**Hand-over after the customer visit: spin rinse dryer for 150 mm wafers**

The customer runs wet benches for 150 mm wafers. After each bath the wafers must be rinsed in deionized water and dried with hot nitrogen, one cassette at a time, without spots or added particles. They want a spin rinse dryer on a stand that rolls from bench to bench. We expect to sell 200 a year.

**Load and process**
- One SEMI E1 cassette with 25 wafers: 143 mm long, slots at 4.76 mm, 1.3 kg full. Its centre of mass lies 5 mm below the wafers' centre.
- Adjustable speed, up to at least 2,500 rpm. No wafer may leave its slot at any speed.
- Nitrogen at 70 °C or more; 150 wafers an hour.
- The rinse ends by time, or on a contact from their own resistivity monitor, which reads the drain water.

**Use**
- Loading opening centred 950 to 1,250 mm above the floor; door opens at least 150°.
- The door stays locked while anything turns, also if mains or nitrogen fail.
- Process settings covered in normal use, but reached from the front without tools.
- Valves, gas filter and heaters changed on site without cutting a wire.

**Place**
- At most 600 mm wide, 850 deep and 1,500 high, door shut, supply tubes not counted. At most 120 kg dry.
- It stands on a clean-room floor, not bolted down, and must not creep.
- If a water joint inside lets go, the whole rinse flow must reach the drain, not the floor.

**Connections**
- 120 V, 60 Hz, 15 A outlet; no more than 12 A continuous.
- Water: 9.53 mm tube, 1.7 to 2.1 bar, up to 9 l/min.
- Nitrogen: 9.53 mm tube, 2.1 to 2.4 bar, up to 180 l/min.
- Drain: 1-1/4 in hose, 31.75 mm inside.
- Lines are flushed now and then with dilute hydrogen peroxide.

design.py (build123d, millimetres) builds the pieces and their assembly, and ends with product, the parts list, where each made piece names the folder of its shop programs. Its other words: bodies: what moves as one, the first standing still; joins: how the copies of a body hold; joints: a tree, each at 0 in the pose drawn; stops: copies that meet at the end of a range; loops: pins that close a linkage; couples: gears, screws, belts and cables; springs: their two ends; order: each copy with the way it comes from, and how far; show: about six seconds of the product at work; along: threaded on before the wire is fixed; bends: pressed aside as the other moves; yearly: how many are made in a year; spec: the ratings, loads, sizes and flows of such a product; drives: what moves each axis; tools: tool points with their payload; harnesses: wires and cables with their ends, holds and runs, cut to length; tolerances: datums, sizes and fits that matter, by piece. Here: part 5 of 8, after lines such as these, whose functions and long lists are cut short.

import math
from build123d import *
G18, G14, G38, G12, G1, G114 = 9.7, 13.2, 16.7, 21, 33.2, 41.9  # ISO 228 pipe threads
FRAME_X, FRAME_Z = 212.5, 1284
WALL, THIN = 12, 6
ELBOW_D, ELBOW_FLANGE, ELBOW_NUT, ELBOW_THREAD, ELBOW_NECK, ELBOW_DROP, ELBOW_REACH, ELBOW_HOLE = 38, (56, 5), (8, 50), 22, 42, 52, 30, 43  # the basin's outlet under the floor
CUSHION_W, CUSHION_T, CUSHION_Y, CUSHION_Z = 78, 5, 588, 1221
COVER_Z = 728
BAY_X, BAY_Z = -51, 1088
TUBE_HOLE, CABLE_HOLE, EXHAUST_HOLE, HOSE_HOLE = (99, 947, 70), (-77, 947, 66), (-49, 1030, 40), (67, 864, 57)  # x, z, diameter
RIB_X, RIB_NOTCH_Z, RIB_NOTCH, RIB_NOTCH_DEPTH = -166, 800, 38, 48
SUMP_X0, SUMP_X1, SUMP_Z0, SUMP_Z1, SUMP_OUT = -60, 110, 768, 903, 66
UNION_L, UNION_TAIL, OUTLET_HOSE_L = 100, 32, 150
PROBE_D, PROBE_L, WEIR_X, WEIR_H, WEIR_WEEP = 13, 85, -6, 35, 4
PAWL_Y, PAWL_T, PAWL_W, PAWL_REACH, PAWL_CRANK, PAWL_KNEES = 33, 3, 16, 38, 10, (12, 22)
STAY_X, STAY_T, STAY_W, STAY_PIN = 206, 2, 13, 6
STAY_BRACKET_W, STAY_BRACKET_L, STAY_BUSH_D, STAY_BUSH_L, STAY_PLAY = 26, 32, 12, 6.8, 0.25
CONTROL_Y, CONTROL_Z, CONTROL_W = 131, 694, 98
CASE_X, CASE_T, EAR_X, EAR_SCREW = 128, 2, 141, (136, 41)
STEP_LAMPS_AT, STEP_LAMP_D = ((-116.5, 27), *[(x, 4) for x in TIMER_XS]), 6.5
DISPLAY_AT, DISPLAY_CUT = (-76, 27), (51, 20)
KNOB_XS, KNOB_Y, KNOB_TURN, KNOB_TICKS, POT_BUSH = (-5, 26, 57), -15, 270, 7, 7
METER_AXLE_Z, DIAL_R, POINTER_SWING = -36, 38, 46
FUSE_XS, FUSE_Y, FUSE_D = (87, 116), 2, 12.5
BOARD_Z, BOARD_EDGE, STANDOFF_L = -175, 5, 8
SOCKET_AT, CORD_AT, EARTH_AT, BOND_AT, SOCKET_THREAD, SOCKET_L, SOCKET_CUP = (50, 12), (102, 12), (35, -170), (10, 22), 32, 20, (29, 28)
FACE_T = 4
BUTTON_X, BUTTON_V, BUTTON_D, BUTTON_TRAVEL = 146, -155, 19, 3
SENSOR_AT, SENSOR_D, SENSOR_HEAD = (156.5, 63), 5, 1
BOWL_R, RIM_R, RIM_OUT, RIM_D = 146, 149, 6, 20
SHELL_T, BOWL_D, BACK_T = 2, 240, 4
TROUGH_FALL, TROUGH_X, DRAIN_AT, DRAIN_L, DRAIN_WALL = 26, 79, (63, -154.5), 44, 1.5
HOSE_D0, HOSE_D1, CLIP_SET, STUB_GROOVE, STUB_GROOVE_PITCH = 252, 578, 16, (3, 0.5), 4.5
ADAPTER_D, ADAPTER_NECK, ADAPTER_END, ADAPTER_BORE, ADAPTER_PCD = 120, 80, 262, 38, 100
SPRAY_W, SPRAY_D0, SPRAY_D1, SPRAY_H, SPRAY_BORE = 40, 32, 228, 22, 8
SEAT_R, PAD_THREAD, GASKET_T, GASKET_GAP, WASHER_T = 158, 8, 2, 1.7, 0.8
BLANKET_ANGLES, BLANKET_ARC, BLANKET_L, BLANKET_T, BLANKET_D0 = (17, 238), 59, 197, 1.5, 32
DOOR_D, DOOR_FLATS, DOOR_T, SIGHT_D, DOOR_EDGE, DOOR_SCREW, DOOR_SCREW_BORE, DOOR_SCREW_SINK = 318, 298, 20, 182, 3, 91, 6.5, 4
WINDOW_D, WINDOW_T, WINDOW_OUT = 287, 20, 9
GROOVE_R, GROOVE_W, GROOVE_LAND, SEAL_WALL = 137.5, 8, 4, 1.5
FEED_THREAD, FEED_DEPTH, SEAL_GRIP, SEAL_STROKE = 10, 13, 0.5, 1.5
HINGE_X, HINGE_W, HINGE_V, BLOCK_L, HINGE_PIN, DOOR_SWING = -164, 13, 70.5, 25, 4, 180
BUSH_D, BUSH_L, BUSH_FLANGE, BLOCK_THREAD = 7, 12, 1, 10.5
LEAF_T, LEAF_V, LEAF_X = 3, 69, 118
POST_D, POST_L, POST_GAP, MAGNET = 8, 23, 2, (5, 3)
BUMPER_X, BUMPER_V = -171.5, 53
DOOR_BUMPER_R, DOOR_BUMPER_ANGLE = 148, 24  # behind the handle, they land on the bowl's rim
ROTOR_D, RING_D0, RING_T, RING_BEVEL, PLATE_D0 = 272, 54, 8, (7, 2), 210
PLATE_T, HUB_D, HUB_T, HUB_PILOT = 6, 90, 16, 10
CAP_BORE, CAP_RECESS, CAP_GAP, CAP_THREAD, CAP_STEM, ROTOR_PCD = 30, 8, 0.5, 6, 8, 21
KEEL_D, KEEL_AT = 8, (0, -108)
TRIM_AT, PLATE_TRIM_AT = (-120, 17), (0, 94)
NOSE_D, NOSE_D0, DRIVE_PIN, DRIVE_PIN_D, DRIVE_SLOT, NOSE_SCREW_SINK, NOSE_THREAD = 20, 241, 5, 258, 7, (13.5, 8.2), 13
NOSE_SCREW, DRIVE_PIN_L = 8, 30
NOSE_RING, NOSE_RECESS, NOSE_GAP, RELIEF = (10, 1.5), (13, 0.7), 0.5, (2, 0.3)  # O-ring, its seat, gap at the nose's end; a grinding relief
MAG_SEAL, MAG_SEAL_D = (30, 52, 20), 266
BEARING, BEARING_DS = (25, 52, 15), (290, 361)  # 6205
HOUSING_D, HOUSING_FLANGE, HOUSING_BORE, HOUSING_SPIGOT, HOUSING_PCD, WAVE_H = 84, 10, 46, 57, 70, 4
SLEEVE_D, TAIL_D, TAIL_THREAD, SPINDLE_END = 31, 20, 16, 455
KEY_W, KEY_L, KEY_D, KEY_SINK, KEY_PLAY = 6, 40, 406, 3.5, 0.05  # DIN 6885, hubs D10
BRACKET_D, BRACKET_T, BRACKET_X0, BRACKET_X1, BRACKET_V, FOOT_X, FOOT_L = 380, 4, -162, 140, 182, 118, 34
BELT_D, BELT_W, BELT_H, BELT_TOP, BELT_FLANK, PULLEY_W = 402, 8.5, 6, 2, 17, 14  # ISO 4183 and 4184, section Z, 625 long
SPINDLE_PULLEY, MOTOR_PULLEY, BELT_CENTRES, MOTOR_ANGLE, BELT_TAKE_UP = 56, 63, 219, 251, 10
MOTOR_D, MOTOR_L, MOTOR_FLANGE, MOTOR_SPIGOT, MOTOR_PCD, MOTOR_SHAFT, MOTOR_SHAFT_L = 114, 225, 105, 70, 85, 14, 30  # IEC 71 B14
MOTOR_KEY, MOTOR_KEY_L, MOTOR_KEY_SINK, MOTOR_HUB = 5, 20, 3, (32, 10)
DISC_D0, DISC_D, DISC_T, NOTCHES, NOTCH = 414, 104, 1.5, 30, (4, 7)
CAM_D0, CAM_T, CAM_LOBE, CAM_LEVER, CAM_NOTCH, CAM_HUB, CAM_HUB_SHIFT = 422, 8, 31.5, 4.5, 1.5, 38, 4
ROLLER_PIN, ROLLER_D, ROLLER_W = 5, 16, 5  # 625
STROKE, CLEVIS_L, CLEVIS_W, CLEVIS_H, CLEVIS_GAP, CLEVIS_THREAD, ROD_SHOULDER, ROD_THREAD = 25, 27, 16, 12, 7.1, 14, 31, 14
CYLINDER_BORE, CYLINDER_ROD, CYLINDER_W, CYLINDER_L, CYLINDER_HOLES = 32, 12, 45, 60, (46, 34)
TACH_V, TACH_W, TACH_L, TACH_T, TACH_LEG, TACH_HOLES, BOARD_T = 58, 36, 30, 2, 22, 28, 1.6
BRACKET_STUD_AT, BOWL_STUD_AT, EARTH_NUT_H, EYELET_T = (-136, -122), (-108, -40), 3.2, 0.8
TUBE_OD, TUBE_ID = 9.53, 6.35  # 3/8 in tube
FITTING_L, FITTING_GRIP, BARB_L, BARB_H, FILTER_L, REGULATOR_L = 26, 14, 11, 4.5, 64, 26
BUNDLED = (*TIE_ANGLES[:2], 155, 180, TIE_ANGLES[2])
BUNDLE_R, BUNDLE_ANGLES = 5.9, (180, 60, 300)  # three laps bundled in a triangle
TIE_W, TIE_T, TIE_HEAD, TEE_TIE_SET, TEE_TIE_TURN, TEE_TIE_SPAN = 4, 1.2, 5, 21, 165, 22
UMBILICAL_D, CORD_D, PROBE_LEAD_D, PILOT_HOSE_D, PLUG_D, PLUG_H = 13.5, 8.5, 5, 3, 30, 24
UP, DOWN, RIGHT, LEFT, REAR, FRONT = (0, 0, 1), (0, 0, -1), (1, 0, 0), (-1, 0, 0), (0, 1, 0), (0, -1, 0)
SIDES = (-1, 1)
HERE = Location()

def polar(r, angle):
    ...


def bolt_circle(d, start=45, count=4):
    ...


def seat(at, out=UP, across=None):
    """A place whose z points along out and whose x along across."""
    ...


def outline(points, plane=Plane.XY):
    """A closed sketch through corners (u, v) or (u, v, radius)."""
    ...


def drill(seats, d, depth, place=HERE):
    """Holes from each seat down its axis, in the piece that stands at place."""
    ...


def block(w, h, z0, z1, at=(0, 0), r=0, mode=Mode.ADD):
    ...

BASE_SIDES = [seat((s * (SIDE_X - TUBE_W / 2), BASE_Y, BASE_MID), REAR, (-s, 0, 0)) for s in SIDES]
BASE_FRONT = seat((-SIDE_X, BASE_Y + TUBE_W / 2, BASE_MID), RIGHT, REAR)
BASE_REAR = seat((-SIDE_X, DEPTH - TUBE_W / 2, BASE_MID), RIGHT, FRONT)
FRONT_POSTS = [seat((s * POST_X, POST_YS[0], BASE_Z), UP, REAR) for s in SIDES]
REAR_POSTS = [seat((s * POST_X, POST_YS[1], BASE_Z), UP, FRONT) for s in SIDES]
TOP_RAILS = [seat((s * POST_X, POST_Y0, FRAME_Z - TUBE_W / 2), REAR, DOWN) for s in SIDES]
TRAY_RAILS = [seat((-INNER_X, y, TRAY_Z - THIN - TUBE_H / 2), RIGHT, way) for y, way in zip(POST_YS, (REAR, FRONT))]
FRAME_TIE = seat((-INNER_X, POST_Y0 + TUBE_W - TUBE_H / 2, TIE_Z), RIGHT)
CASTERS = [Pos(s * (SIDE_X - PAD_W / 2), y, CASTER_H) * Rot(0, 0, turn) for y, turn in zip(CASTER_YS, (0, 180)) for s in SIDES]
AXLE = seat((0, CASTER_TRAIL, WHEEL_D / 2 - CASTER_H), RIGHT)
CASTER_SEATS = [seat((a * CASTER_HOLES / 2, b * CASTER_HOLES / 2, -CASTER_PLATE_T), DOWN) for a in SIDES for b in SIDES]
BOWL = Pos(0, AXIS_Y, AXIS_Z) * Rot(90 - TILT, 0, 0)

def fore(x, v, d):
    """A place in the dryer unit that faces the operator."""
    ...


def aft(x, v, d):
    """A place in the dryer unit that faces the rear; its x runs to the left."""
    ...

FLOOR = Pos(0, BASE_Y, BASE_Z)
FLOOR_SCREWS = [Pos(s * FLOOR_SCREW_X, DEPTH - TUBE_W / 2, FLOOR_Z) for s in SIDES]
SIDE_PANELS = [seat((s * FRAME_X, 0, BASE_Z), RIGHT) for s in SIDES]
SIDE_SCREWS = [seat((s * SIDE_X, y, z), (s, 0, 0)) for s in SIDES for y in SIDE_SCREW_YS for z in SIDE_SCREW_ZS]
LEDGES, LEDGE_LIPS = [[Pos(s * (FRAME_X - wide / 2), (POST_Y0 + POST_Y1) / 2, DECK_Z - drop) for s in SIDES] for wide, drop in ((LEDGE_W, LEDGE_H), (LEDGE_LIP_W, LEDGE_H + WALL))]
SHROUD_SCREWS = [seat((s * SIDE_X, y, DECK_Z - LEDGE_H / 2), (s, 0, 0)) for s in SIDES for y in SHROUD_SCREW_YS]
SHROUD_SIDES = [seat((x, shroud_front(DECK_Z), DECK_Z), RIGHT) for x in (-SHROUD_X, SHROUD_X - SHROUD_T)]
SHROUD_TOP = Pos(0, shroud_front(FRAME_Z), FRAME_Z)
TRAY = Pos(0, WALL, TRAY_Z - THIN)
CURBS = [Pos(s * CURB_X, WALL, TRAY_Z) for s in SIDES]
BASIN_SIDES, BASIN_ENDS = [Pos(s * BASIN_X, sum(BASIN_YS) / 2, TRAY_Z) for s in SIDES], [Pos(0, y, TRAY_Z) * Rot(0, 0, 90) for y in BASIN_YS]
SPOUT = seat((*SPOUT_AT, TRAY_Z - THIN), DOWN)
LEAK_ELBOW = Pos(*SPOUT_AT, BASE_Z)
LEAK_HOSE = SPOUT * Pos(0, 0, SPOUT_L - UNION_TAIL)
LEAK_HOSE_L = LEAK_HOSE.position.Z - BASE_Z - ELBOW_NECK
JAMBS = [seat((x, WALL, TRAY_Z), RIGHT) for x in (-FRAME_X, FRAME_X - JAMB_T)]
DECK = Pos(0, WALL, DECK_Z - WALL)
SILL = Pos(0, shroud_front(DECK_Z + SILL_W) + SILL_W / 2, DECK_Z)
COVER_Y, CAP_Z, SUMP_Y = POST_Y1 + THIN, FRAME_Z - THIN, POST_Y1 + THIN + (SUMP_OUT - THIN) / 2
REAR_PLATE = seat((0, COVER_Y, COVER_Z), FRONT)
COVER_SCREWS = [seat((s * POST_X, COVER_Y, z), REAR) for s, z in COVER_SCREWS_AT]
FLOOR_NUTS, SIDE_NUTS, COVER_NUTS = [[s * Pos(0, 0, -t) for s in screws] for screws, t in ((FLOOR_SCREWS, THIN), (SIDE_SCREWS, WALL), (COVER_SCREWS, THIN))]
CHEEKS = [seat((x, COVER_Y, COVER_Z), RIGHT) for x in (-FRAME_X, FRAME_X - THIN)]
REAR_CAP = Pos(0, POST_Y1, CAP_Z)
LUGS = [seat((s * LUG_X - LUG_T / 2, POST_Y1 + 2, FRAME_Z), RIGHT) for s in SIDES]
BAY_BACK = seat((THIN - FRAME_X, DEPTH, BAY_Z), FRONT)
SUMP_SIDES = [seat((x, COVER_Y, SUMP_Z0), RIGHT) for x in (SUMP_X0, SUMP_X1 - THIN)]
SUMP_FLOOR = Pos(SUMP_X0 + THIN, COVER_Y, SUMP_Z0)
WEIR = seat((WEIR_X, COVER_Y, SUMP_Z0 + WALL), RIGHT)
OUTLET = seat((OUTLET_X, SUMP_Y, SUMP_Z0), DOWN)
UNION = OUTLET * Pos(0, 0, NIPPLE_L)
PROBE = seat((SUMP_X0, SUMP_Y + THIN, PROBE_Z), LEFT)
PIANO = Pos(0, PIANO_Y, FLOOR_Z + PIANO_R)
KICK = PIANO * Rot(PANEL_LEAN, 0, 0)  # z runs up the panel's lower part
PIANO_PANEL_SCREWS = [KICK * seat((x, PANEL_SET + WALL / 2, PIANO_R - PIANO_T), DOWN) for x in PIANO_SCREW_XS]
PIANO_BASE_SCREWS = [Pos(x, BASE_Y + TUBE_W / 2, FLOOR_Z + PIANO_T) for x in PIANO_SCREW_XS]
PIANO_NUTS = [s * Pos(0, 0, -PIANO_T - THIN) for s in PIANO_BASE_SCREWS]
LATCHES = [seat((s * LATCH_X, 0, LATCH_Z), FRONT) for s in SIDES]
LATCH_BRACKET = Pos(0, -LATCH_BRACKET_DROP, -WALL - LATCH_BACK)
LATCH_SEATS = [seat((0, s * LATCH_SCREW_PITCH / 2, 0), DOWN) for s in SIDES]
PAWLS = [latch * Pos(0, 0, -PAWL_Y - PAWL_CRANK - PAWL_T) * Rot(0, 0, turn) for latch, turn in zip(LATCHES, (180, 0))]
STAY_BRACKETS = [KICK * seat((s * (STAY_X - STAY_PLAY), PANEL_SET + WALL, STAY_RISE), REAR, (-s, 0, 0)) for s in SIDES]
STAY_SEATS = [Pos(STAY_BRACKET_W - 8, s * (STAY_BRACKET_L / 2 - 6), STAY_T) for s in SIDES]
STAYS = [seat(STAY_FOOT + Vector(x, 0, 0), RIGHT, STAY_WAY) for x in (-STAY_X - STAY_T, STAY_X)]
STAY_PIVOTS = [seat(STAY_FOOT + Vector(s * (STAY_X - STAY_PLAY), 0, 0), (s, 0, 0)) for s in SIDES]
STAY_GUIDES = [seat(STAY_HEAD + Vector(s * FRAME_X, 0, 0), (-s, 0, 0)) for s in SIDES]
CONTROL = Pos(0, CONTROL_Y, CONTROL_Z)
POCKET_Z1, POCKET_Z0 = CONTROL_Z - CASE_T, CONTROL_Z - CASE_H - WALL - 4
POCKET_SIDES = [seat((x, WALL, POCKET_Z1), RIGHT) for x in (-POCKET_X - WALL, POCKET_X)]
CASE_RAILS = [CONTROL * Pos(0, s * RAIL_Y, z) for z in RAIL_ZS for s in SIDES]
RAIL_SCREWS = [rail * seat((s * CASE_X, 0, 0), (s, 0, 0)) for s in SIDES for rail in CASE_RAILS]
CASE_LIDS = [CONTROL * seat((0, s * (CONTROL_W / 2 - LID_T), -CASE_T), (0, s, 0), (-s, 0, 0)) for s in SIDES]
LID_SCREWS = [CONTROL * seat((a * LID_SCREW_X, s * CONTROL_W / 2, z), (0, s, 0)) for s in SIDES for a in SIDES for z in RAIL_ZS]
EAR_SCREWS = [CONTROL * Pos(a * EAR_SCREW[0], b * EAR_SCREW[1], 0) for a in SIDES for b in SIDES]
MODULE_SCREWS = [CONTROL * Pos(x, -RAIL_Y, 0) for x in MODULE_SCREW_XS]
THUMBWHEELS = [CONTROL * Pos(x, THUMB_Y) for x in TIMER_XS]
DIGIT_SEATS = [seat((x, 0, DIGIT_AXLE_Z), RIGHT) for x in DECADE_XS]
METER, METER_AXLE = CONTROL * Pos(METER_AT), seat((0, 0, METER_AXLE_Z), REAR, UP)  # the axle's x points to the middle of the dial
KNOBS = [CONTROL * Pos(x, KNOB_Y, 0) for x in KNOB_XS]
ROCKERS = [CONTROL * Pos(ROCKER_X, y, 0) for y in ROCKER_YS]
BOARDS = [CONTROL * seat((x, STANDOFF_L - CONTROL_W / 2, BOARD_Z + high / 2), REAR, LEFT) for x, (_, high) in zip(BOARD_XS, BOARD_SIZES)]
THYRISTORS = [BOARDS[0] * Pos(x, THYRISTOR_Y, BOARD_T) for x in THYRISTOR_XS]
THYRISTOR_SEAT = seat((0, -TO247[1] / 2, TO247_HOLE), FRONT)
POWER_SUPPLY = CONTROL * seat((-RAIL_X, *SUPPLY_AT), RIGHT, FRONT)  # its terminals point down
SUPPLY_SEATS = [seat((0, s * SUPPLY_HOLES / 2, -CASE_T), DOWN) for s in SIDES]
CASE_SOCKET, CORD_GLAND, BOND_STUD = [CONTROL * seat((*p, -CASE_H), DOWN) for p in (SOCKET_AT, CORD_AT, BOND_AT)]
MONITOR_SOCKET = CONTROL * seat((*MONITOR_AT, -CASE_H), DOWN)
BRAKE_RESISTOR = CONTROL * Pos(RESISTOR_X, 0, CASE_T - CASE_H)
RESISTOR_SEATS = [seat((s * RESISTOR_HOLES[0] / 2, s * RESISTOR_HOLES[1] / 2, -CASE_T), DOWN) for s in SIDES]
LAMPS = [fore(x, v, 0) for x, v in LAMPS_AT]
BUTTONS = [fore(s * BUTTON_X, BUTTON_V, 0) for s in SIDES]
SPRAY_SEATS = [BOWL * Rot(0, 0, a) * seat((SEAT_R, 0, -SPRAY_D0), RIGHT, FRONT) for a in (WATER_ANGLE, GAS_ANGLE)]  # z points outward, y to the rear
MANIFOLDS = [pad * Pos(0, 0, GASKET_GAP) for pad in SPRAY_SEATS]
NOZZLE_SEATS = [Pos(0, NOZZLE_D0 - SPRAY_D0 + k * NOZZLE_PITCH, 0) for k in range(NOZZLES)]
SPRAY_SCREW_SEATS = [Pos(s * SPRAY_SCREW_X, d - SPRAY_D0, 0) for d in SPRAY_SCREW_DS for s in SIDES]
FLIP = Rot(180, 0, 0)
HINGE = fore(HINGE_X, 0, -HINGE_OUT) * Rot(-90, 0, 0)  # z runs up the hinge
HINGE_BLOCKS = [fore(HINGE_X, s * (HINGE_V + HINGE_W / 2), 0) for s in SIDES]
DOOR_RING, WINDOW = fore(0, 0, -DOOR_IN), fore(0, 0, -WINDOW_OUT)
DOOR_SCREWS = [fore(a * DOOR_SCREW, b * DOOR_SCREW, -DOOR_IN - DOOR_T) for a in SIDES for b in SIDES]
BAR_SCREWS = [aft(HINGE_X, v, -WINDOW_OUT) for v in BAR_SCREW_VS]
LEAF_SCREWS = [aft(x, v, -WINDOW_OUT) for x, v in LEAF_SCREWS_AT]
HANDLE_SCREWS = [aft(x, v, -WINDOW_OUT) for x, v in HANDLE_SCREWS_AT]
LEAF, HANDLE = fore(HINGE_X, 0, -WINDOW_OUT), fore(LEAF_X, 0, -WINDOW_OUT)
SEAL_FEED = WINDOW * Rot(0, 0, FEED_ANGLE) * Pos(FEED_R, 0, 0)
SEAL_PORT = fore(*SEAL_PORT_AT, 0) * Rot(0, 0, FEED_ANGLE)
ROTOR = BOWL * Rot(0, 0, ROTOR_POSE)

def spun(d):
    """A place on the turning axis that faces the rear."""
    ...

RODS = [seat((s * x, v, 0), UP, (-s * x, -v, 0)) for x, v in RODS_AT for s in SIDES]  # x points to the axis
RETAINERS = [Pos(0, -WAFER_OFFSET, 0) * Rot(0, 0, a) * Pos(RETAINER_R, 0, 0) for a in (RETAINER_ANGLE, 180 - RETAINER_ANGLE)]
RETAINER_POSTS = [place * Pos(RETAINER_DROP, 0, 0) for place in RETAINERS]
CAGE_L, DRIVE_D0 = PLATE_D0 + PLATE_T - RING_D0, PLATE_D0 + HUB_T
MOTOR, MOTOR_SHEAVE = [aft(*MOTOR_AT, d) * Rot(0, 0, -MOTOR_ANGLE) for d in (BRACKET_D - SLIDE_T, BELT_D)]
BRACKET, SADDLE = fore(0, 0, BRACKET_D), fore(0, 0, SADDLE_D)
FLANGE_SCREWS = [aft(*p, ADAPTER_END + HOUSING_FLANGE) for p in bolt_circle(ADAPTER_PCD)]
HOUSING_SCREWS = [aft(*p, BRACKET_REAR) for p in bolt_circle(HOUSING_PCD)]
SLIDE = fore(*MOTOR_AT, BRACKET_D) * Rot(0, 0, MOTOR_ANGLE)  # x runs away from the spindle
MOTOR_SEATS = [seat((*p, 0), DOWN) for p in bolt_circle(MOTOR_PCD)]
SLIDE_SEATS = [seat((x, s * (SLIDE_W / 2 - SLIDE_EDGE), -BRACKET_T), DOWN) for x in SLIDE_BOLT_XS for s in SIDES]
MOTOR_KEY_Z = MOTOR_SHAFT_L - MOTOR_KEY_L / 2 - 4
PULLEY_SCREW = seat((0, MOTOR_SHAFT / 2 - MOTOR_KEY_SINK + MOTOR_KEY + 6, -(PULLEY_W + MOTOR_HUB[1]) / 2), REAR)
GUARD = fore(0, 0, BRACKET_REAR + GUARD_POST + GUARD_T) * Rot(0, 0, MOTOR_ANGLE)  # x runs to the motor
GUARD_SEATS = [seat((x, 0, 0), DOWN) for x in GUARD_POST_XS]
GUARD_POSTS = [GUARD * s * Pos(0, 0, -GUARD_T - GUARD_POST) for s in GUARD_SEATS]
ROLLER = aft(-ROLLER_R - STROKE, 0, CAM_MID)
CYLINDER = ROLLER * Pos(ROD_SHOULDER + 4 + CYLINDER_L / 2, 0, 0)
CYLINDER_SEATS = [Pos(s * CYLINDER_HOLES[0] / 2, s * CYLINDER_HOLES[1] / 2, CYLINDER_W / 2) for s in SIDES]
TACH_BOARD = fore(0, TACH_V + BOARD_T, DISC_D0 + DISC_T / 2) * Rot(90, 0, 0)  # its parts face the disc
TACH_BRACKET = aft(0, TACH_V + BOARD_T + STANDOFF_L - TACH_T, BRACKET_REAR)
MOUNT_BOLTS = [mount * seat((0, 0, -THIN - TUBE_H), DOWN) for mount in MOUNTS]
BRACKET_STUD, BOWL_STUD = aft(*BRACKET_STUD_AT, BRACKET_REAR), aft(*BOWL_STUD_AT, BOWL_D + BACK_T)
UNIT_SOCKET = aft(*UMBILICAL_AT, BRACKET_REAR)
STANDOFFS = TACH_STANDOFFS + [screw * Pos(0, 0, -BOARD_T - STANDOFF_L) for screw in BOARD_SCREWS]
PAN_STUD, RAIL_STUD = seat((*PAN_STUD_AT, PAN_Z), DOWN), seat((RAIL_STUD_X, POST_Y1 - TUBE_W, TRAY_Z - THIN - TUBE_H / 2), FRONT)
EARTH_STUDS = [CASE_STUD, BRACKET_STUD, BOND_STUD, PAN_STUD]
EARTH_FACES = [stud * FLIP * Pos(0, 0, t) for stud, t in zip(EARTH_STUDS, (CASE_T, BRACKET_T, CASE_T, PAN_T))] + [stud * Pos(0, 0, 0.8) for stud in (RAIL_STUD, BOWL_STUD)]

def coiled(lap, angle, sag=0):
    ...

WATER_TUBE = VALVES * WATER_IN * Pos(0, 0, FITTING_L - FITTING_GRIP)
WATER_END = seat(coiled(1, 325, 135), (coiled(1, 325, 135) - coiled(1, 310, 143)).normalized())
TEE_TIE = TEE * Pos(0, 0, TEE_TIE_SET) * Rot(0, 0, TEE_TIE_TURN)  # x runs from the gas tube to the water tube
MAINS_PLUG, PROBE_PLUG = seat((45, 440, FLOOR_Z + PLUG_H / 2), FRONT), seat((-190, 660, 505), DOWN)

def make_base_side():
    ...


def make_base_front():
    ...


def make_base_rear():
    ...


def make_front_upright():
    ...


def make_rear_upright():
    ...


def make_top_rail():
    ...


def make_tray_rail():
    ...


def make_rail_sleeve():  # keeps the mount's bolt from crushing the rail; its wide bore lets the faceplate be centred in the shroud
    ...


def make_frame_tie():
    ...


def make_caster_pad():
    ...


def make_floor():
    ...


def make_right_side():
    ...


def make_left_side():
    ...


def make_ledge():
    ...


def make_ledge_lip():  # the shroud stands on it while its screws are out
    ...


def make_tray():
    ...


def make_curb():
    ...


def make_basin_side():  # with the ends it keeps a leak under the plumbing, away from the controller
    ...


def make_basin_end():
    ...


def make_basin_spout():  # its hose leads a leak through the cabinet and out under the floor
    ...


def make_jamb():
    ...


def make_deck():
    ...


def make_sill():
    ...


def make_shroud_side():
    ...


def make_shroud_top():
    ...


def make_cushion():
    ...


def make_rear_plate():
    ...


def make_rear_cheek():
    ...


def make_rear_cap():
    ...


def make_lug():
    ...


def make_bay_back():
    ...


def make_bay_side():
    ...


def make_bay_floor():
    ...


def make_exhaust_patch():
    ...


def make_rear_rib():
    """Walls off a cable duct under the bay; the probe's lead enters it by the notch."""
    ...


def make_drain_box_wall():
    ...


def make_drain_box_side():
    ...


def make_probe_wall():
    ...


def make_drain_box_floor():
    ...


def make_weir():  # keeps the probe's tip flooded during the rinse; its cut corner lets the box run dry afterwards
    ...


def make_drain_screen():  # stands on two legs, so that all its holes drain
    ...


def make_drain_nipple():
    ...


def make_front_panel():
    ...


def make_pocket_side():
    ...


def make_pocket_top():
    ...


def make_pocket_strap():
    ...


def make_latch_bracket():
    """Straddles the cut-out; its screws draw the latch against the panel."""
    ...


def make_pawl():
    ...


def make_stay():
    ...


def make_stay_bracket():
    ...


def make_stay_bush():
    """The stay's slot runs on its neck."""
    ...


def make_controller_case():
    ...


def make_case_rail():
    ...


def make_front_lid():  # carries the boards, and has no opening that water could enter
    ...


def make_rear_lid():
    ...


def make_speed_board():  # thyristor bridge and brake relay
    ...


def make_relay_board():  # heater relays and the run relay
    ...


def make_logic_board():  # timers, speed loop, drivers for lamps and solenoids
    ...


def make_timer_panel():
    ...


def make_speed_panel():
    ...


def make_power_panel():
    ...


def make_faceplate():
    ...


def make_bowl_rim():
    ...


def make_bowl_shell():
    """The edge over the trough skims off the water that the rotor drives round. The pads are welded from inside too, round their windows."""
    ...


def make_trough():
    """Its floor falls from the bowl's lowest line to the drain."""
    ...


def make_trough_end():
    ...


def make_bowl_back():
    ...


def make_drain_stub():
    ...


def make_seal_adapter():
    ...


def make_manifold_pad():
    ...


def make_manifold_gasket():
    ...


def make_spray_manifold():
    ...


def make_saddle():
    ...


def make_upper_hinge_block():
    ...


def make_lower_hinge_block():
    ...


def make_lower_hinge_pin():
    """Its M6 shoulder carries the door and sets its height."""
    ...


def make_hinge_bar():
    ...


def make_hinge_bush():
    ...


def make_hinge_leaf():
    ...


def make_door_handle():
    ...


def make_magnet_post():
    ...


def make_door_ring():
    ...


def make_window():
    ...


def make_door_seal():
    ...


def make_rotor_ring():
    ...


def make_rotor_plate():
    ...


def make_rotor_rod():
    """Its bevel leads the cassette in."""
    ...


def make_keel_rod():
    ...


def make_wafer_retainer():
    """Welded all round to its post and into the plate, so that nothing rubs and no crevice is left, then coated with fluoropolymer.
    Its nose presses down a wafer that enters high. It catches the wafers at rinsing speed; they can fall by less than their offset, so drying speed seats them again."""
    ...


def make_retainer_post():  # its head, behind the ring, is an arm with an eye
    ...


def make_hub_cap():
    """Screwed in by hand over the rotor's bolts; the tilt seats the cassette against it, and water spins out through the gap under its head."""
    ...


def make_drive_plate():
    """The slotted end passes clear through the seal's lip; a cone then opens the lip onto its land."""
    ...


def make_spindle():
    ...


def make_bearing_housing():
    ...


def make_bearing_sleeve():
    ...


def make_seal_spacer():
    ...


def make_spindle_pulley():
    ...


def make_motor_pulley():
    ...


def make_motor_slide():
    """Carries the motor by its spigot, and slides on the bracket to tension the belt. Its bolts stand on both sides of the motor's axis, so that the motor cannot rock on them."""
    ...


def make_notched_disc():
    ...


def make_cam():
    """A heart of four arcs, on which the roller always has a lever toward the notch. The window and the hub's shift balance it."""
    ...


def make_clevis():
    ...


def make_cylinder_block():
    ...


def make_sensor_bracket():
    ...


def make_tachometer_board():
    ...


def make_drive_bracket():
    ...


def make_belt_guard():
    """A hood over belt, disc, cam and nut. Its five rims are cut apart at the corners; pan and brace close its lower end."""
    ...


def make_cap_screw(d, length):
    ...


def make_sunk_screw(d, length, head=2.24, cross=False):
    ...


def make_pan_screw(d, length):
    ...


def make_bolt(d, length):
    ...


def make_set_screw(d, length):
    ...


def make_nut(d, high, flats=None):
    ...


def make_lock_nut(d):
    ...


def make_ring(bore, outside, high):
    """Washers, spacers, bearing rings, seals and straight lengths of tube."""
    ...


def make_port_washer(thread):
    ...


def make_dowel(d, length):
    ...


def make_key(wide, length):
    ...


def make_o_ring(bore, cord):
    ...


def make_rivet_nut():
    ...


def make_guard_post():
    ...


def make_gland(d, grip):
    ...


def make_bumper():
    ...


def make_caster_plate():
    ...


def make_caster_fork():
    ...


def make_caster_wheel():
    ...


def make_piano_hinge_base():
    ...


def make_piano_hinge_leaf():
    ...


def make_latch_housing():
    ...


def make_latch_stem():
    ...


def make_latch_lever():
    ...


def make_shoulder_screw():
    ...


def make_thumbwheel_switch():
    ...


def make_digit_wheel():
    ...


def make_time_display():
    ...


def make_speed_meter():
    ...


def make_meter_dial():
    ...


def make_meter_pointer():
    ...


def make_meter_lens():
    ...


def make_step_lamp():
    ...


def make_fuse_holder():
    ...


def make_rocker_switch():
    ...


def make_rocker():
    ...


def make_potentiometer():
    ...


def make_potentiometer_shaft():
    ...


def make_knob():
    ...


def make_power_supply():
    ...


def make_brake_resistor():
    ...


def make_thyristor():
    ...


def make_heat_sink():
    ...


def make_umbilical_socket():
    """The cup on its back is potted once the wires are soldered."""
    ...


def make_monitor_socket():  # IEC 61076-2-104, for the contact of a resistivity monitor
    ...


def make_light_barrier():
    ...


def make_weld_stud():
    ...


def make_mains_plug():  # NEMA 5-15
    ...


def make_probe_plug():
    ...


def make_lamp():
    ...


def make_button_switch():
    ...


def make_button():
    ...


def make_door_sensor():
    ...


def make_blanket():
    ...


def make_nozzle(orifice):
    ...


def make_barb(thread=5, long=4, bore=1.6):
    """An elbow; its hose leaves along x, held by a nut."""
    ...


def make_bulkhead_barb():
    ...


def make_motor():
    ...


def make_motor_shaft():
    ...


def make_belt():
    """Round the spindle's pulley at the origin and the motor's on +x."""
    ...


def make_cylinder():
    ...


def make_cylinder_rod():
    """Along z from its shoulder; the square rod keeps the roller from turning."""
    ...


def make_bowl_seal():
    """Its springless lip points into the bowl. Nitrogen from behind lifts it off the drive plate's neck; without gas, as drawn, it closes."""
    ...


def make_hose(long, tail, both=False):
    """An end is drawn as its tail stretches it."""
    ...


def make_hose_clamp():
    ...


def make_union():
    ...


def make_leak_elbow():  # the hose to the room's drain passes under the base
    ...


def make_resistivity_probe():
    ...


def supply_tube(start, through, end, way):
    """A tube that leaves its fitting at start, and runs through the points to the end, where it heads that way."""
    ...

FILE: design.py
def make_water_tube():
    lead = [(105, 512, 1040), (107, 545, 978), (112, 605, 948), (100, 662, 945), (35, 712, 982)]
    first = [coiled(2, a) for a in BUNDLED] + [coiled(2, a, sag) for a, sag in ((225, 8), (260, 18), (300, 22), (335, 15))]
    first += [(TEE_TIE * Pos(TEE_TIE_SPAN, 0, z)).position for z in (25, 0, -25)] + [coiled(2, 55, -20)]
    second = [coiled(1, a) for a in BUNDLED] + [coiled(1, a, sag) for a, sag in ((225, 55), (260, 125), (295, 145))]
    with BuildPart() as p:
        supply_tube(WATER_TUBE, [*lead, *first, *second], WATER_END.position, Plane(WATER_END).z_dir)
    return p.part


def make_tube_tie():
    """Round the three laps of the coil."""
    with BuildPart() as p:
        with BuildSketch():
            for grow, mode in ((TUBE_OD / 2 + TIE_T, Mode.ADD), (TUBE_OD / 2, Mode.SUBTRACT)):
                add(outline([(*polar(BUNDLE_R + 2 * grow, a), grow) for a in BUNDLE_ANGLES]), mode=mode)
            with Locations(polar(BUNDLE_R + TUBE_OD / 2 + 3, BUNDLE_ANGLES[0])):
                Rectangle(TIE_HEAD, TIE_HEAD, rotation=BUNDLE_ANGLES[0])
        extrude(amount=TIE_W / 2, both=True)
    return p.part


def make_tee_tie():
    """Hangs the gas tube's end on the water tube."""
    with BuildPart() as p:
        with BuildSketch(), Locations((TEE_TIE_SPAN / 2, 0)):
            SlotCenterToCenter(TEE_TIE_SPAN, TUBE_OD + 2 * TIE_T)
            SlotCenterToCenter(TEE_TIE_SPAN, TUBE_OD, mode=Mode.SUBTRACT)
            with Locations((0, -TUBE_OD / 2 - 3)):
                Rectangle(TIE_HEAD, TIE_HEAD)
        extrude(amount=TIE_W / 2, both=True)
    return p.part


def make_supply_tee():
    """Its origin is the floor of the socket that takes the gas tube, which comes from +z."""
    mid = FITTING_GRIP - 32
    with BuildPart() as p:
        for way in (UP, DOWN, REAR):
            with BuildSketch(Plane(seat((0, 0, mid), way) * Pos(0, 0, 15))):
                RegularPolygon(11, 6, major_radius=False)
            extrude(amount=17)
        block(15, 15, mid - 15, mid + 15)
        block(15, 15, mid - 7.5, mid + 7.5, (0, 7.5))
        mouths = [seat((0, 0, mid), way) * Pos(0, 0, 32) for way in (UP, DOWN, REAR)]
        drill(mouths, TUBE_OD, FITTING_GRIP)
        drill(mouths[:1], TUBE_ID, 64)
        drill(mouths[2:], 6, 32)
    return p.part


# ---------------------------------------------------------------- assembly

def at(places, piece, shift=HERE):
    return [place * shift * piece for place in places]


def each(places, seats):
    return [place * s for place in places for s in seats]


def lift(z):
    return Pos(0, 0, z)


if __name__ == "__main__":
    assembly = Compound(children=[
        *at(BASE_SIDES, make_base_side()),  # Base side
        BASE_FRONT * make_base_front(),  # Base front-1
        BASE_REAR * make_base_rear(),  # Base rear-1
        *at(FRONT_POSTS, make_front_upright()),  # Front upright
        *at(REAR_POSTS, make_rear_upright()),  # Rear upright
        *at(TOP_RAILS, make_top_rail()),  # Top rail
        *at(TRAY_RAILS, make_tray_rail()),  # Tray rail
        *at(MOUNT_BOLTS, make_rail_sleeve(), FLIP),  # Rail sleeve
        FRAME_TIE * make_frame_tie(),  # Frame tie-1
        *at(CASTERS, make_caster_pad()),  # Caster pad
        *at(FLOOR_NUTS + SIDE_NUTS + COVER_NUTS + PIANO_NUTS, make_rivet_nut()),  # Rivet nut
        *at(CASTERS, make_caster_plate()),  # Caster plate
        *at(CASTERS, make_caster_fork()),  # Caster fork
        *at(CASTERS, make_caster_wheel(), AXLE),  # Caster wheel
        *at(each(CASTERS, CASTER_SEATS), make_bolt(6, 10)),  # Caster bolt

        FLOOR * make_floor(),  # Floor-1
        *at(FLOOR_SCREWS, make_sunk_screw(5, 16)),  # Floor screw
        TRAY * make_tray(),  # Tray-1
        *at(CURBS, make_curb()),  # Curb
        *at(BASIN_SIDES, make_basin_side()),  # Basin side
        *at(BASIN_ENDS, make_basin_end()),  # Basin end
        SPOUT * make_basin_spout(),  # Basin spout-1
        LEAK_HOSE * make_hose(LEAK_HOSE_L, UNION_TAIL, both=True),  # Leak hose-1
        LEAK_ELBOW * make_leak_elbow(),  # Leak elbow-1
        LEAK_ELBOW * lift(THIN) * make_nut(G114, *ELBOW_NUT),  # Elbow nut-1
        *at(JAMBS, make_jamb()),  # Jamb
        DECK * make_deck(),  # Deck-1
        SILL * make_sill(),  # Sill-1
        SIDE_PANELS[0] * make_left_side(),  # Left side-1
        SIDE_PANELS[1] * make_right_side(),  # Right side-1
        *at(LEDGES, make_ledge()),  # Ledge
        *at(LEDGE_LIPS, make_ledge_lip()),  # Ledge lip
        *at(SIDE_SCREWS, make_sunk_screw(5, 25)),  # Side screw
        *at(SHROUD_SIDES, make_shroud_side()),  # Shroud side
        SHROUD_TOP * make_shroud_top(),  # Shroud top-1
        *at(SHROUD_SCREWS, make_sunk_screw(5, 50)),  # Shroud screw
        seat((-FRAME_X, CUSHION_Y, CUSHION_Z), LEFT) * make_cushion(),  # Cushion-1

        REAR_PLATE * make_rear_plate(),  # Rear plate-1
        *at(CHEEKS, make_rear_cheek()),  # Rear cheek
        REAR_CAP * make_rear_cap(),  # Rear cap-1
        *at(LUGS, make_lug()),  # Lug
        BAY_BACK * make_bay_back(),  # Bay back-1
        seat((BAY_X - THIN, COVER_Y, BAY_Z), RIGHT) * make_bay_side(),  # Bay side-1
        Pos(THIN - FRAME_X, COVER_Y, BAY_Z) * make_bay_floor(),  # Bay floor-1
        seat((EXHAUST_HOLE[0], COVER_Y, EXHAUST_HOLE[1]), REAR) * make_exhaust_patch(),  # Exhaust patch-1
        seat((RIB_X, COVER_Y, COVER_Z), RIGHT) * make_rear_rib(),  # Rear rib-1
        seat((SUMP_X0, COVER_Y + SUMP_OUT, SUMP_Z0), FRONT) * make_drain_box_wall(),  # Drain box wall-1
        SUMP_SIDES[0] * make_probe_wall(),  # Probe wall-1
        SUMP_SIDES[1] * make_drain_box_side(),  # Drain box side-1
        SUMP_FLOOR * make_drain_box_floor(),  # Drain box floor-1
        WEIR * make_weir(),  # Weir-1
        Pos((SUMP_X0 + THIN + WEIR_X) / 2, SUMP_Y, SUMP_Z0 + WALL) * make_drain_screen(),  # Drain screen-1
        OUTLET * make_drain_nipple(),  # Drain nipple-1
        UNION * make_union(),  # Union-1
        UNION * lift(UNION_L) * make_hose(OUTLET_HOSE_L, UNION_TAIL),  # Outlet hose-1
        aft(*DRAIN_AT, HOSE_D0) * make_hose(HOSE_D1 - HOSE_D0, BOWL_D + DRAIN_L - HOSE_D0),  # Drain hose-1
        *at([aft(*DRAIN_AT, HOSE_D0 + CLIP_SET), UNION * lift(UNION_L + CLIP_SET), *[LEAK_HOSE * lift(z) * Rot(0, 0, 90) for z in (CLIP_SET, LEAK_HOSE_L - CLIP_SET)]], make_hose_clamp()),  # Hose clamp
        PROBE * make_port_washer(G12),  # Probe washer-1
        PROBE * make_resistivity_probe(),  # Resistivity probe-1
        *at(COVER_SCREWS, make_sunk_screw(5, 16)),  # Cover screw

        PIANO * make_piano_hinge_base(),  # Piano hinge base-1
        KICK * make_piano_hinge_leaf(),  # Piano hinge leaf-1
        *at(PIANO_BASE_SCREWS, make_pan_screw(5, 20)),  # Piano base screw
        *at(PIANO_PANEL_SCREWS, make_sunk_screw(3.5, 20, 2)),  # Piano leaf screw
        PIANO * make_front_panel(),  # Front panel-1
        *at(POCKET_SIDES, make_pocket_side()),  # Pocket side
        Pos(0, WALL, POCKET_Z1 - WALL) * make_pocket_top(),  # Pocket top-1
        Pos(0, CONTROL_Y - CONTROL_W / 2, POCKET_Z0) * make_pocket_strap(),  # Pocket strap-1
        *at(LATCHES, make_latch_housing()),  # Latch housing
        *at(LATCHES, make_latch_stem()),  # Latch stem
        *at(LATCHES, make_latch_lever()),  # Latch lever
        *at(LATCHES, make_latch_bracket(), LATCH_BRACKET),  # Latch bracket
        *at(each(LATCHES, [LATCH_BRACKET * s for s in LATCH_SEATS]), make_pan_screw(4, 10)),  # Latch screw
        *at(PAWLS, make_pawl()),  # Pawl
        *at(each(PAWLS, [lift(PAWL_T), lift(-4)]), make_nut(8, 4)),  # Pawl nut
        *at(STAY_BRACKETS, make_stay_bracket()),  # Stay bracket
        *at(each(STAY_BRACKETS, STAY_SEATS), make_pan_screw(3.5, 9.5)),  # Stay screw
        *at(STAYS, make_stay()),  # Stay
        *at(STAY_PIVOTS, make_shoulder_screw()),  # Stay pin
        *at(STAY_PIVOTS, make_lock_nut(5), lift(-STAY_T) * FLIP),  # Stay nut
        *at(STAY_GUIDES, make_stay_bush()),  # Stay bush
        *at(STAY_GUIDES, make_ring(4.3, 9, WASHER_T), lift(STAY_BUSH_L)),  # Bush washer
        *at(STAY_GUIDES, make_pan_screw(4.2, 16), lift(STAY_BUSH_L + WASHER_T)),  # Bush screw

        CONTROL * make_controller_case(),  # Controller case-1
        *at(CASE_RAILS, make_case_rail()),  # Case rail
        *at(RAIL_SCREWS, make_sunk_screw(3, 8)),  # Rail screw
        CASE_LIDS[0] * make_front_lid(),  # Front lid-1
        CASE_LIDS[1] * make_rear_lid(),  # Rear lid-1
        *at(LID_SCREWS + MODULE_SCREWS, make_pan_screw(3, 8)),  # Case screw
        *at(EAR_SCREWS, make_pan_screw(4, 12)),  # Ear screw
        CONTROL * make_timer_panel(),  # Timer panel-1
        CONTROL * make_speed_panel(),  # Speed panel-1
        CONTROL * make_power_panel(),  # Power panel-1
        *at(THUMBWHEELS, make_thumbwheel_switch()),  # Thumbwheel switch
        *at(each(THUMBWHEELS, DIGIT_SEATS), make_digit_wheel()),  # Digit wheel
        CONTROL * Pos(DISPLAY_AT) * make_time_display(),  # Time display-1
        *at([CONTROL * Pos(p) for p in STEP_LAMPS_AT], make_step_lamp()),  # Step lamp
        METER * make_speed_meter(),  # Speed meter-1
        METER * METER_AXLE * make_meter_dial(),  # Meter dial-1
        METER * METER_AXLE * Rot(0, 0, -POINTER_SWING / 2) * make_meter_pointer(),  # Meter pointer-1
        METER * METER_AXLE * make_meter_lens(),  # Meter lens-1
        *at(KNOBS, make_potentiometer()),  # Potentiometer
        *at(KNOBS, make_potentiometer_shaft()),  # Potentiometer shaft
        *at(KNOBS, make_nut(POT_BUSH, 2)),  # Potentiometer nut
        *at(KNOBS, make_knob()),  # Knob
        *at(ROCKERS, make_rocker_switch()),  # Rocker switch
        *at(ROCKERS, make_rocker()),  # Rocker

        *at([CONTROL * Pos(x, FUSE_Y) for x in FUSE_XS], make_fuse_holder()),  # Fuse holder
        BOARDS[0] * make_speed_board(),  # Speed board-1
        *at(THYRISTORS, make_thyristor()),  # Thyristor
        *at(THYRISTORS, make_heat_sink()),  # Heat sink
        *at(THYRISTORS, make_pan_screw(3, 10), THYRISTOR_SEAT),  # Sink screw
        BOARDS[1] * make_relay_board(),  # Relay board-1
        BOARDS[2] * make_logic_board(),  # Logic board-1
        POWER_SUPPLY * make_power_supply(),  # Power supply-1
        *at(each([POWER_SUPPLY], SUPPLY_SEATS), make_sunk_screw(3, 6)),  # Supply screw
        BRAKE_RESISTOR * make_brake_resistor(),  # Brake resistor-1
        *at(each([BRAKE_RESISTOR], RESISTOR_SEATS), make_pan_screw(4, 12)),  # Resistor screw
        *at(each([BRAKE_RESISTOR], RESISTOR_SEATS), make_nut(4, 3.2), lift(-CASE_T - 3.5) * FLIP),  # Resistor nut
        *at([CASE_SOCKET, UNIT_SOCKET], make_umbilical_socket()),  # Umbilical socket
        *at([CASE_SOCKET * lift(-CASE_T), UNIT_SOCKET * lift(-BRACKET_T)], make_nut(SOCKET_THREAD, 5), FLIP),  # Socket nut
        *at(EARTH_STUDS, make_dowel(4, 15), FLIP),  # Earth stud
        RAIL_STUD * make_weld_stud(),  # Frame earth stud-1
        BOWL_STUD * make_weld_stud(),  # Bowl earth stud-1
        *at(EARTH_FACES, make_nut(4, EARTH_NUT_H)),  # Earth nut
        *at(EARTH_FACES, make_lock_nut(4), lift(EARTH_NUT_H + EYELET_T)),  # Eyelet nut
        CORD_GLAND * make_gland(16, CORD_D + 0.1),  # Cord gland-1
        CORD_GLAND * lift(-CASE_T) * FLIP * make_nut(16, 5, 20),  # Cord gland nut-1
        MONITOR_SOCKET * make_monitor_socket(),  # Monitor socket-1
        MONITOR_SOCKET * lift(-CASE_T) * FLIP * make_nut(8, 2.5, 11),  # Monitor nut-1
        MAINS_PLUG * make_mains_plug(),  # Mains plug-1
        PROBE_PLUG * make_probe_plug(),  # Probe plug-1

        BOWL * make_faceplate(),  # Faceplate-1
        BOWL * make_bowl_rim(),  # Bowl rim-1
        BOWL * make_bowl_shell(),  # Bowl shell-1
        BOWL * make_trough(),  # Trough-1
        fore(0, 0, RIM_D) * make_trough_end(),  # Trough end-1
        fore(0, 0, BOWL_D) * make_bowl_back(),  # Bowl back-1
        aft(*DRAIN_AT, BOWL_D) * make_drain_stub(),  # Drain stub-1
        aft(0, 0, BOWL_D) * make_seal_adapter(),  # Seal adapter-1
        *at(SPRAY_SEATS, make_manifold_pad()),  # Manifold pad
        SADDLE * make_saddle(),  # Saddle-1
        *at(SPRAY_SEATS, make_manifold_gasket(), lift((GASKET_GAP - GASKET_T) / 2)),  # Manifold gasket
        *at(MANIFOLDS, make_spray_manifold()),  # Spray manifold
        *at(each(MANIFOLDS[:1], NOZZLE_SEATS), make_nozzle(1.2), FLIP),  # Water nozzle
        *at(each(MANIFOLDS[1:], NOZZLE_SEATS), make_nozzle(0.9), FLIP),  # Gas nozzle
        *at(each(MANIFOLDS, SPRAY_SCREW_SEATS), make_ring(4.3, 9, WASHER_T), lift(SPRAY_H)),  # Manifold washer
        *at(each(MANIFOLDS, SPRAY_SCREW_SEATS), make_cap_screw(4, 30), lift(SPRAY_H + WASHER_T)),  # Manifold screw
        *at([fore(0, 0, BLANKET_D0) * Rot(0, 0, a) for a in BLANKET_ANGLES], make_blanket()),  # Blanket heater
        LAMPS[0] * make_lamp(),  # Heater lamp-1
        LAMPS[1] * make_lamp(),  # Power lamp-1
        LAMPS[2] * make_lamp(),  # Door lamp-1
        LAMPS[3] * make_lamp(),  # Hold lamp-1
        *at(BUTTONS, make_button_switch()),  # Button switch
        BUTTONS[0] * make_button(),  # Start button-1
        BUTTONS[1] * make_button(),  # Stop button-1
        *at(BUTTONS, make_nut(BUTTON_D, 4), lift(-FACE_T) * FLIP),  # Button nut
        fore(*SENSOR_AT, 0) * make_door_sensor(),  # Door sensor-1
        aft(*SENSOR_AT, FACE_T) * make_nut(5, 2.5),  # Sensor nut-1
        SEAL_PORT * make_bulkhead_barb(),  # Bulkhead barb-1
        *at([aft(BUMPER_X, s * BUMPER_V, 0) for s in SIDES], make_bumper()),  # Bumper

        HINGE_BLOCKS[0] * make_lower_hinge_block(),  # Lower hinge block-1
        HINGE_BLOCKS[1] * make_upper_hinge_block(),  # Upper hinge block-1
        *at(HINGE_BLOCKS, make_cap_screw(5, 12), lift(-FACE_T) * FLIP),  # Block screw
        HINGE * lift(-LEAF_V - BUSH_FLANGE) * make_lower_hinge_pin(),  # Lower hinge pin-1
        HINGE * lift(-HINGE_V - HINGE_W) * FLIP * make_nut(6, 3),  # Jam nut-1
        HINGE * lift(HINGE_V + HINGE_W) * FLIP * make_dowel(HINGE_PIN, 24),  # Upper hinge pin-1
        HINGE * make_hinge_bar(),  # Hinge bar-1
        *at([HINGE * FLIP, HINGE], make_hinge_bush(), lift(LEAF_V)),  # Hinge bush
        LEAF * make_hinge_leaf(),  # Hinge leaf-1
        HANDLE * make_door_handle(),  # Door handle-1
        *at(BAR_SCREWS, make_sunk_screw(4, 8, cross=True)),  # Bar screw
        *at(LEAF_SCREWS + HANDLE_SCREWS, make_sunk_screw(4, 16, cross=True)),  # Leaf screw
        fore(*SENSOR_AT, -SENSOR_HEAD - POST_GAP) * make_magnet_post(),  # Magnet post-1
        fore(*SENSOR_AT, -SENSOR_HEAD - POST_GAP - 0.5) * make_dowel(*MAGNET),  # Magnet-1
        *at([fore(*polar(DOOR_BUMPER_R, s * DOOR_BUMPER_ANGLE), -WINDOW_OUT) for s in SIDES], make_bumper()),  # Door bumper
        DOOR_RING * make_door_ring(),  # Door ring-1
        WINDOW * make_window(),  # Window-1
        WINDOW * lift(GROOVE_LAND + GROOVE_W / 2 - WINDOW_T) * make_door_seal(),  # Door seal-1
        SEAL_FEED * make_barb(long=FEED_THREAD),  # Seal elbow-1
        *at(DOOR_SCREWS, make_ring(3.2, 10, LEAF_T), lift(-DOOR_T - LEAF_T)),  # Window spacer
        *at(DOOR_SCREWS, make_cap_screw(3, 30), lift(-DOOR_SCREW_SINK)),  # Door screw

        ROTOR * lift(-RING_D0) * make_rotor_ring(),  # Rotor ring-1
        ROTOR * lift(-PLATE_D0) * make_rotor_plate(),  # Rotor plate-1
        *at(each([ROTOR], RODS), make_rotor_rod(), lift(-PLATE_D0 - PLATE_T)),  # Rotor rod
        ROTOR * Pos(*KEEL_AT, -PLATE_D0 - PLATE_T) * make_keel_rod(),  # Keel rod-1
        *at(each([ROTOR], RETAINERS), make_wafer_retainer(), lift(-PLATE_D0 - PLATE_T)),  # Wafer retainer
        *at(each([ROTOR], RETAINER_POSTS), make_retainer_post(), lift(-RING_D0 - RING_T)),  # Retainer post
        *at([ROTOR * Pos(*TRIM_AT, -RING_D0), ROTOR * Pos(*PLATE_TRIM_AT, -PLATE_D0)], make_pan_screw(5, 6)),  # Balance screw
        *at([ROTOR * Pos(*p, -PLATE_D0 - CAP_RECESS) for p in bolt_circle(ROTOR_PCD)], make_cap_screw(5, 16)),  # Rotor bolt
        ROTOR * lift(-PLATE_D0) * make_hub_cap(),  # Hub cap-1
        spun(DRIVE_D0) * make_drive_plate(),  # Drive plate-1
        spun(DRIVE_D0 + NOSE_SCREW_SINK[1]) * FLIP * make_cap_screw(NOSE_SCREW, 16),  # Nose screw-1
        spun(NOSE_D0) * make_spindle(),  # Spindle-1
        spun(NOSE_D0 + (NOSE_RECESS[1] - NOSE_GAP) / 2) * make_o_ring(*NOSE_RING),  # Nose ring-1
        spun(DRIVE_PIN_D) * seat((0, -DRIVE_PIN_L / 2, 0), REAR) * make_dowel(DRIVE_PIN, DRIVE_PIN_L),  # Drive pin-1
        aft(0, 0, BOWL_D) * make_bowl_seal(),  # Bowl seal-1
        aft(0, 0, MAG_SEAL_D) * make_ring(MAG_SEAL[0] + 0.1, *MAG_SEAL[1:]),  # Fluid seal-1
        aft(0, 0, MAG_SEAL_D + MAG_SEAL[2]) * make_seal_spacer(),  # Seal spacer-1
        aft(0, 0, ADAPTER_END) * make_bearing_housing(),  # Bearing housing-1
        *at([aft(0, 0, d) for d in BEARING_DS], make_ring(33.8, *BEARING[1:])),  # Bearing outer ring
        *at([spun(d) for d in BEARING_DS], make_ring(BEARING[0], 33.6, BEARING[2])),  # Bearing inner ring
        spun(BEARING_DS[0] + BEARING[2]) * make_bearing_sleeve(),  # Bearing sleeve-1
        aft(0, 0, BEARING_DS[1] - WAVE_H) * make_ring(44, BEARING[1] - 0.6, WAVE_H),  # Wave spring-1
        *at(FLANGE_SCREWS, make_cap_screw(6, 20)),  # Flange screw
        spun(KEY_D) * seat((0, TAIL_D / 2 - KEY_SINK, 0), REAR, UP) * make_key(KEY_W, KEY_L),  # Spindle key-1
        spun(BELT_D) * make_spindle_pulley(),  # Spindle pulley-1
        spun(DISC_D0) * make_notched_disc(),  # Notched disc-1
        spun(CAM_D0) * make_cam(),  # Cam-1
        spun(CAM_D0 + CAM_T) * make_ring(17, 30, 3),  # Spindle washer-1
        spun(CAM_D0 + CAM_T + 3) * make_lock_nut(TAIL_THREAD),  # Spindle nut-1

        BRACKET * make_drive_bracket(),  # Drive bracket-1
        *at(HOUSING_SCREWS, make_cap_screw(6, 16)),  # Housing screw
        MOTOR * make_motor(),  # Motor-1
        MOTOR * make_motor_shaft(),  # Motor shaft-1
        SLIDE * make_motor_slide(),  # Motor slide-1
        *at(each([SLIDE], MOTOR_SEATS), make_sunk_screw(6, 16)),  # Motor screw
        *at(each([SLIDE], SLIDE_SEATS), make_ring(6.4, 12, 1.6)),  # Motor washer
        *at(each([SLIDE], SLIDE_SEATS), make_bolt(6, 12), lift(1.6)),  # Motor bolt
        MOTOR * seat((0, MOTOR_SHAFT / 2 - MOTOR_KEY_SINK, MOTOR_KEY_Z), REAR, UP) * make_key(MOTOR_KEY, MOTOR_KEY_L),  # Motor key-1
        MOTOR_SHEAVE * make_motor_pulley(),  # Motor pulley-1
        MOTOR_SHEAVE * PULLEY_SCREW * make_set_screw(4, 6),  # Pulley screw-1
        fore(0, 0, BELT_D) * Rot(0, 0, MOTOR_ANGLE) * make_belt(),  # Belt-1
        *at(GUARD_POSTS, make_guard_post()),  # Guard post
        GUARD * make_belt_guard(),  # Belt guard-1
        *at(each([GUARD], GUARD_SEATS), make_pan_screw(4, 8)),  # Guard screw
        CYLINDER * lift(-CYLINDER_W / 2) * make_cylinder_block(),  # Cylinder block-1
        CYLINDER * make_cylinder(),  # Cylinder-1
        ROLLER * seat((ROD_SHOULDER, 0, 0), LEFT) * make_cylinder_rod(),  # Cylinder rod-1
        ROLLER * seat((CLEVIS_L, 0, 0), RIGHT) * make_nut(6, 3),  # Clevis nut-1
        *at(each([CYLINDER], CYLINDER_SEATS), make_cap_screw(4, 70)),  # Cylinder screw
        ROLLER * make_clevis(),  # Clevis-1
        ROLLER * lift(-ROLLER_W / 2) * make_ring(9.1, ROLLER_D, ROLLER_W),  # Cam roller-1
        ROLLER * lift(-ROLLER_W / 2) * make_ring(ROLLER_PIN, 8.5, ROLLER_W),  # Roller inner ring-1
        *at([ROLLER, ROLLER * FLIP], make_ring(5.3, 9, 1), lift(ROLLER_W / 2)),  # Roller washer
        ROLLER * lift(-CLEVIS_W / 2) * make_dowel(ROLLER_PIN, CLEVIS_W),  # Roller pin-1
        TACH_BRACKET * make_sensor_bracket(),  # Sensor bracket-1
        TACH_BOARD * make_tachometer_board(),  # Tachometer board-1
        TACH_BOARD * lift(BOARD_T) * make_light_barrier(),  # Light barrier-1
        *at(STANDOFFS, make_ring(3, 4.2, STANDOFF_L)),  # Standoff
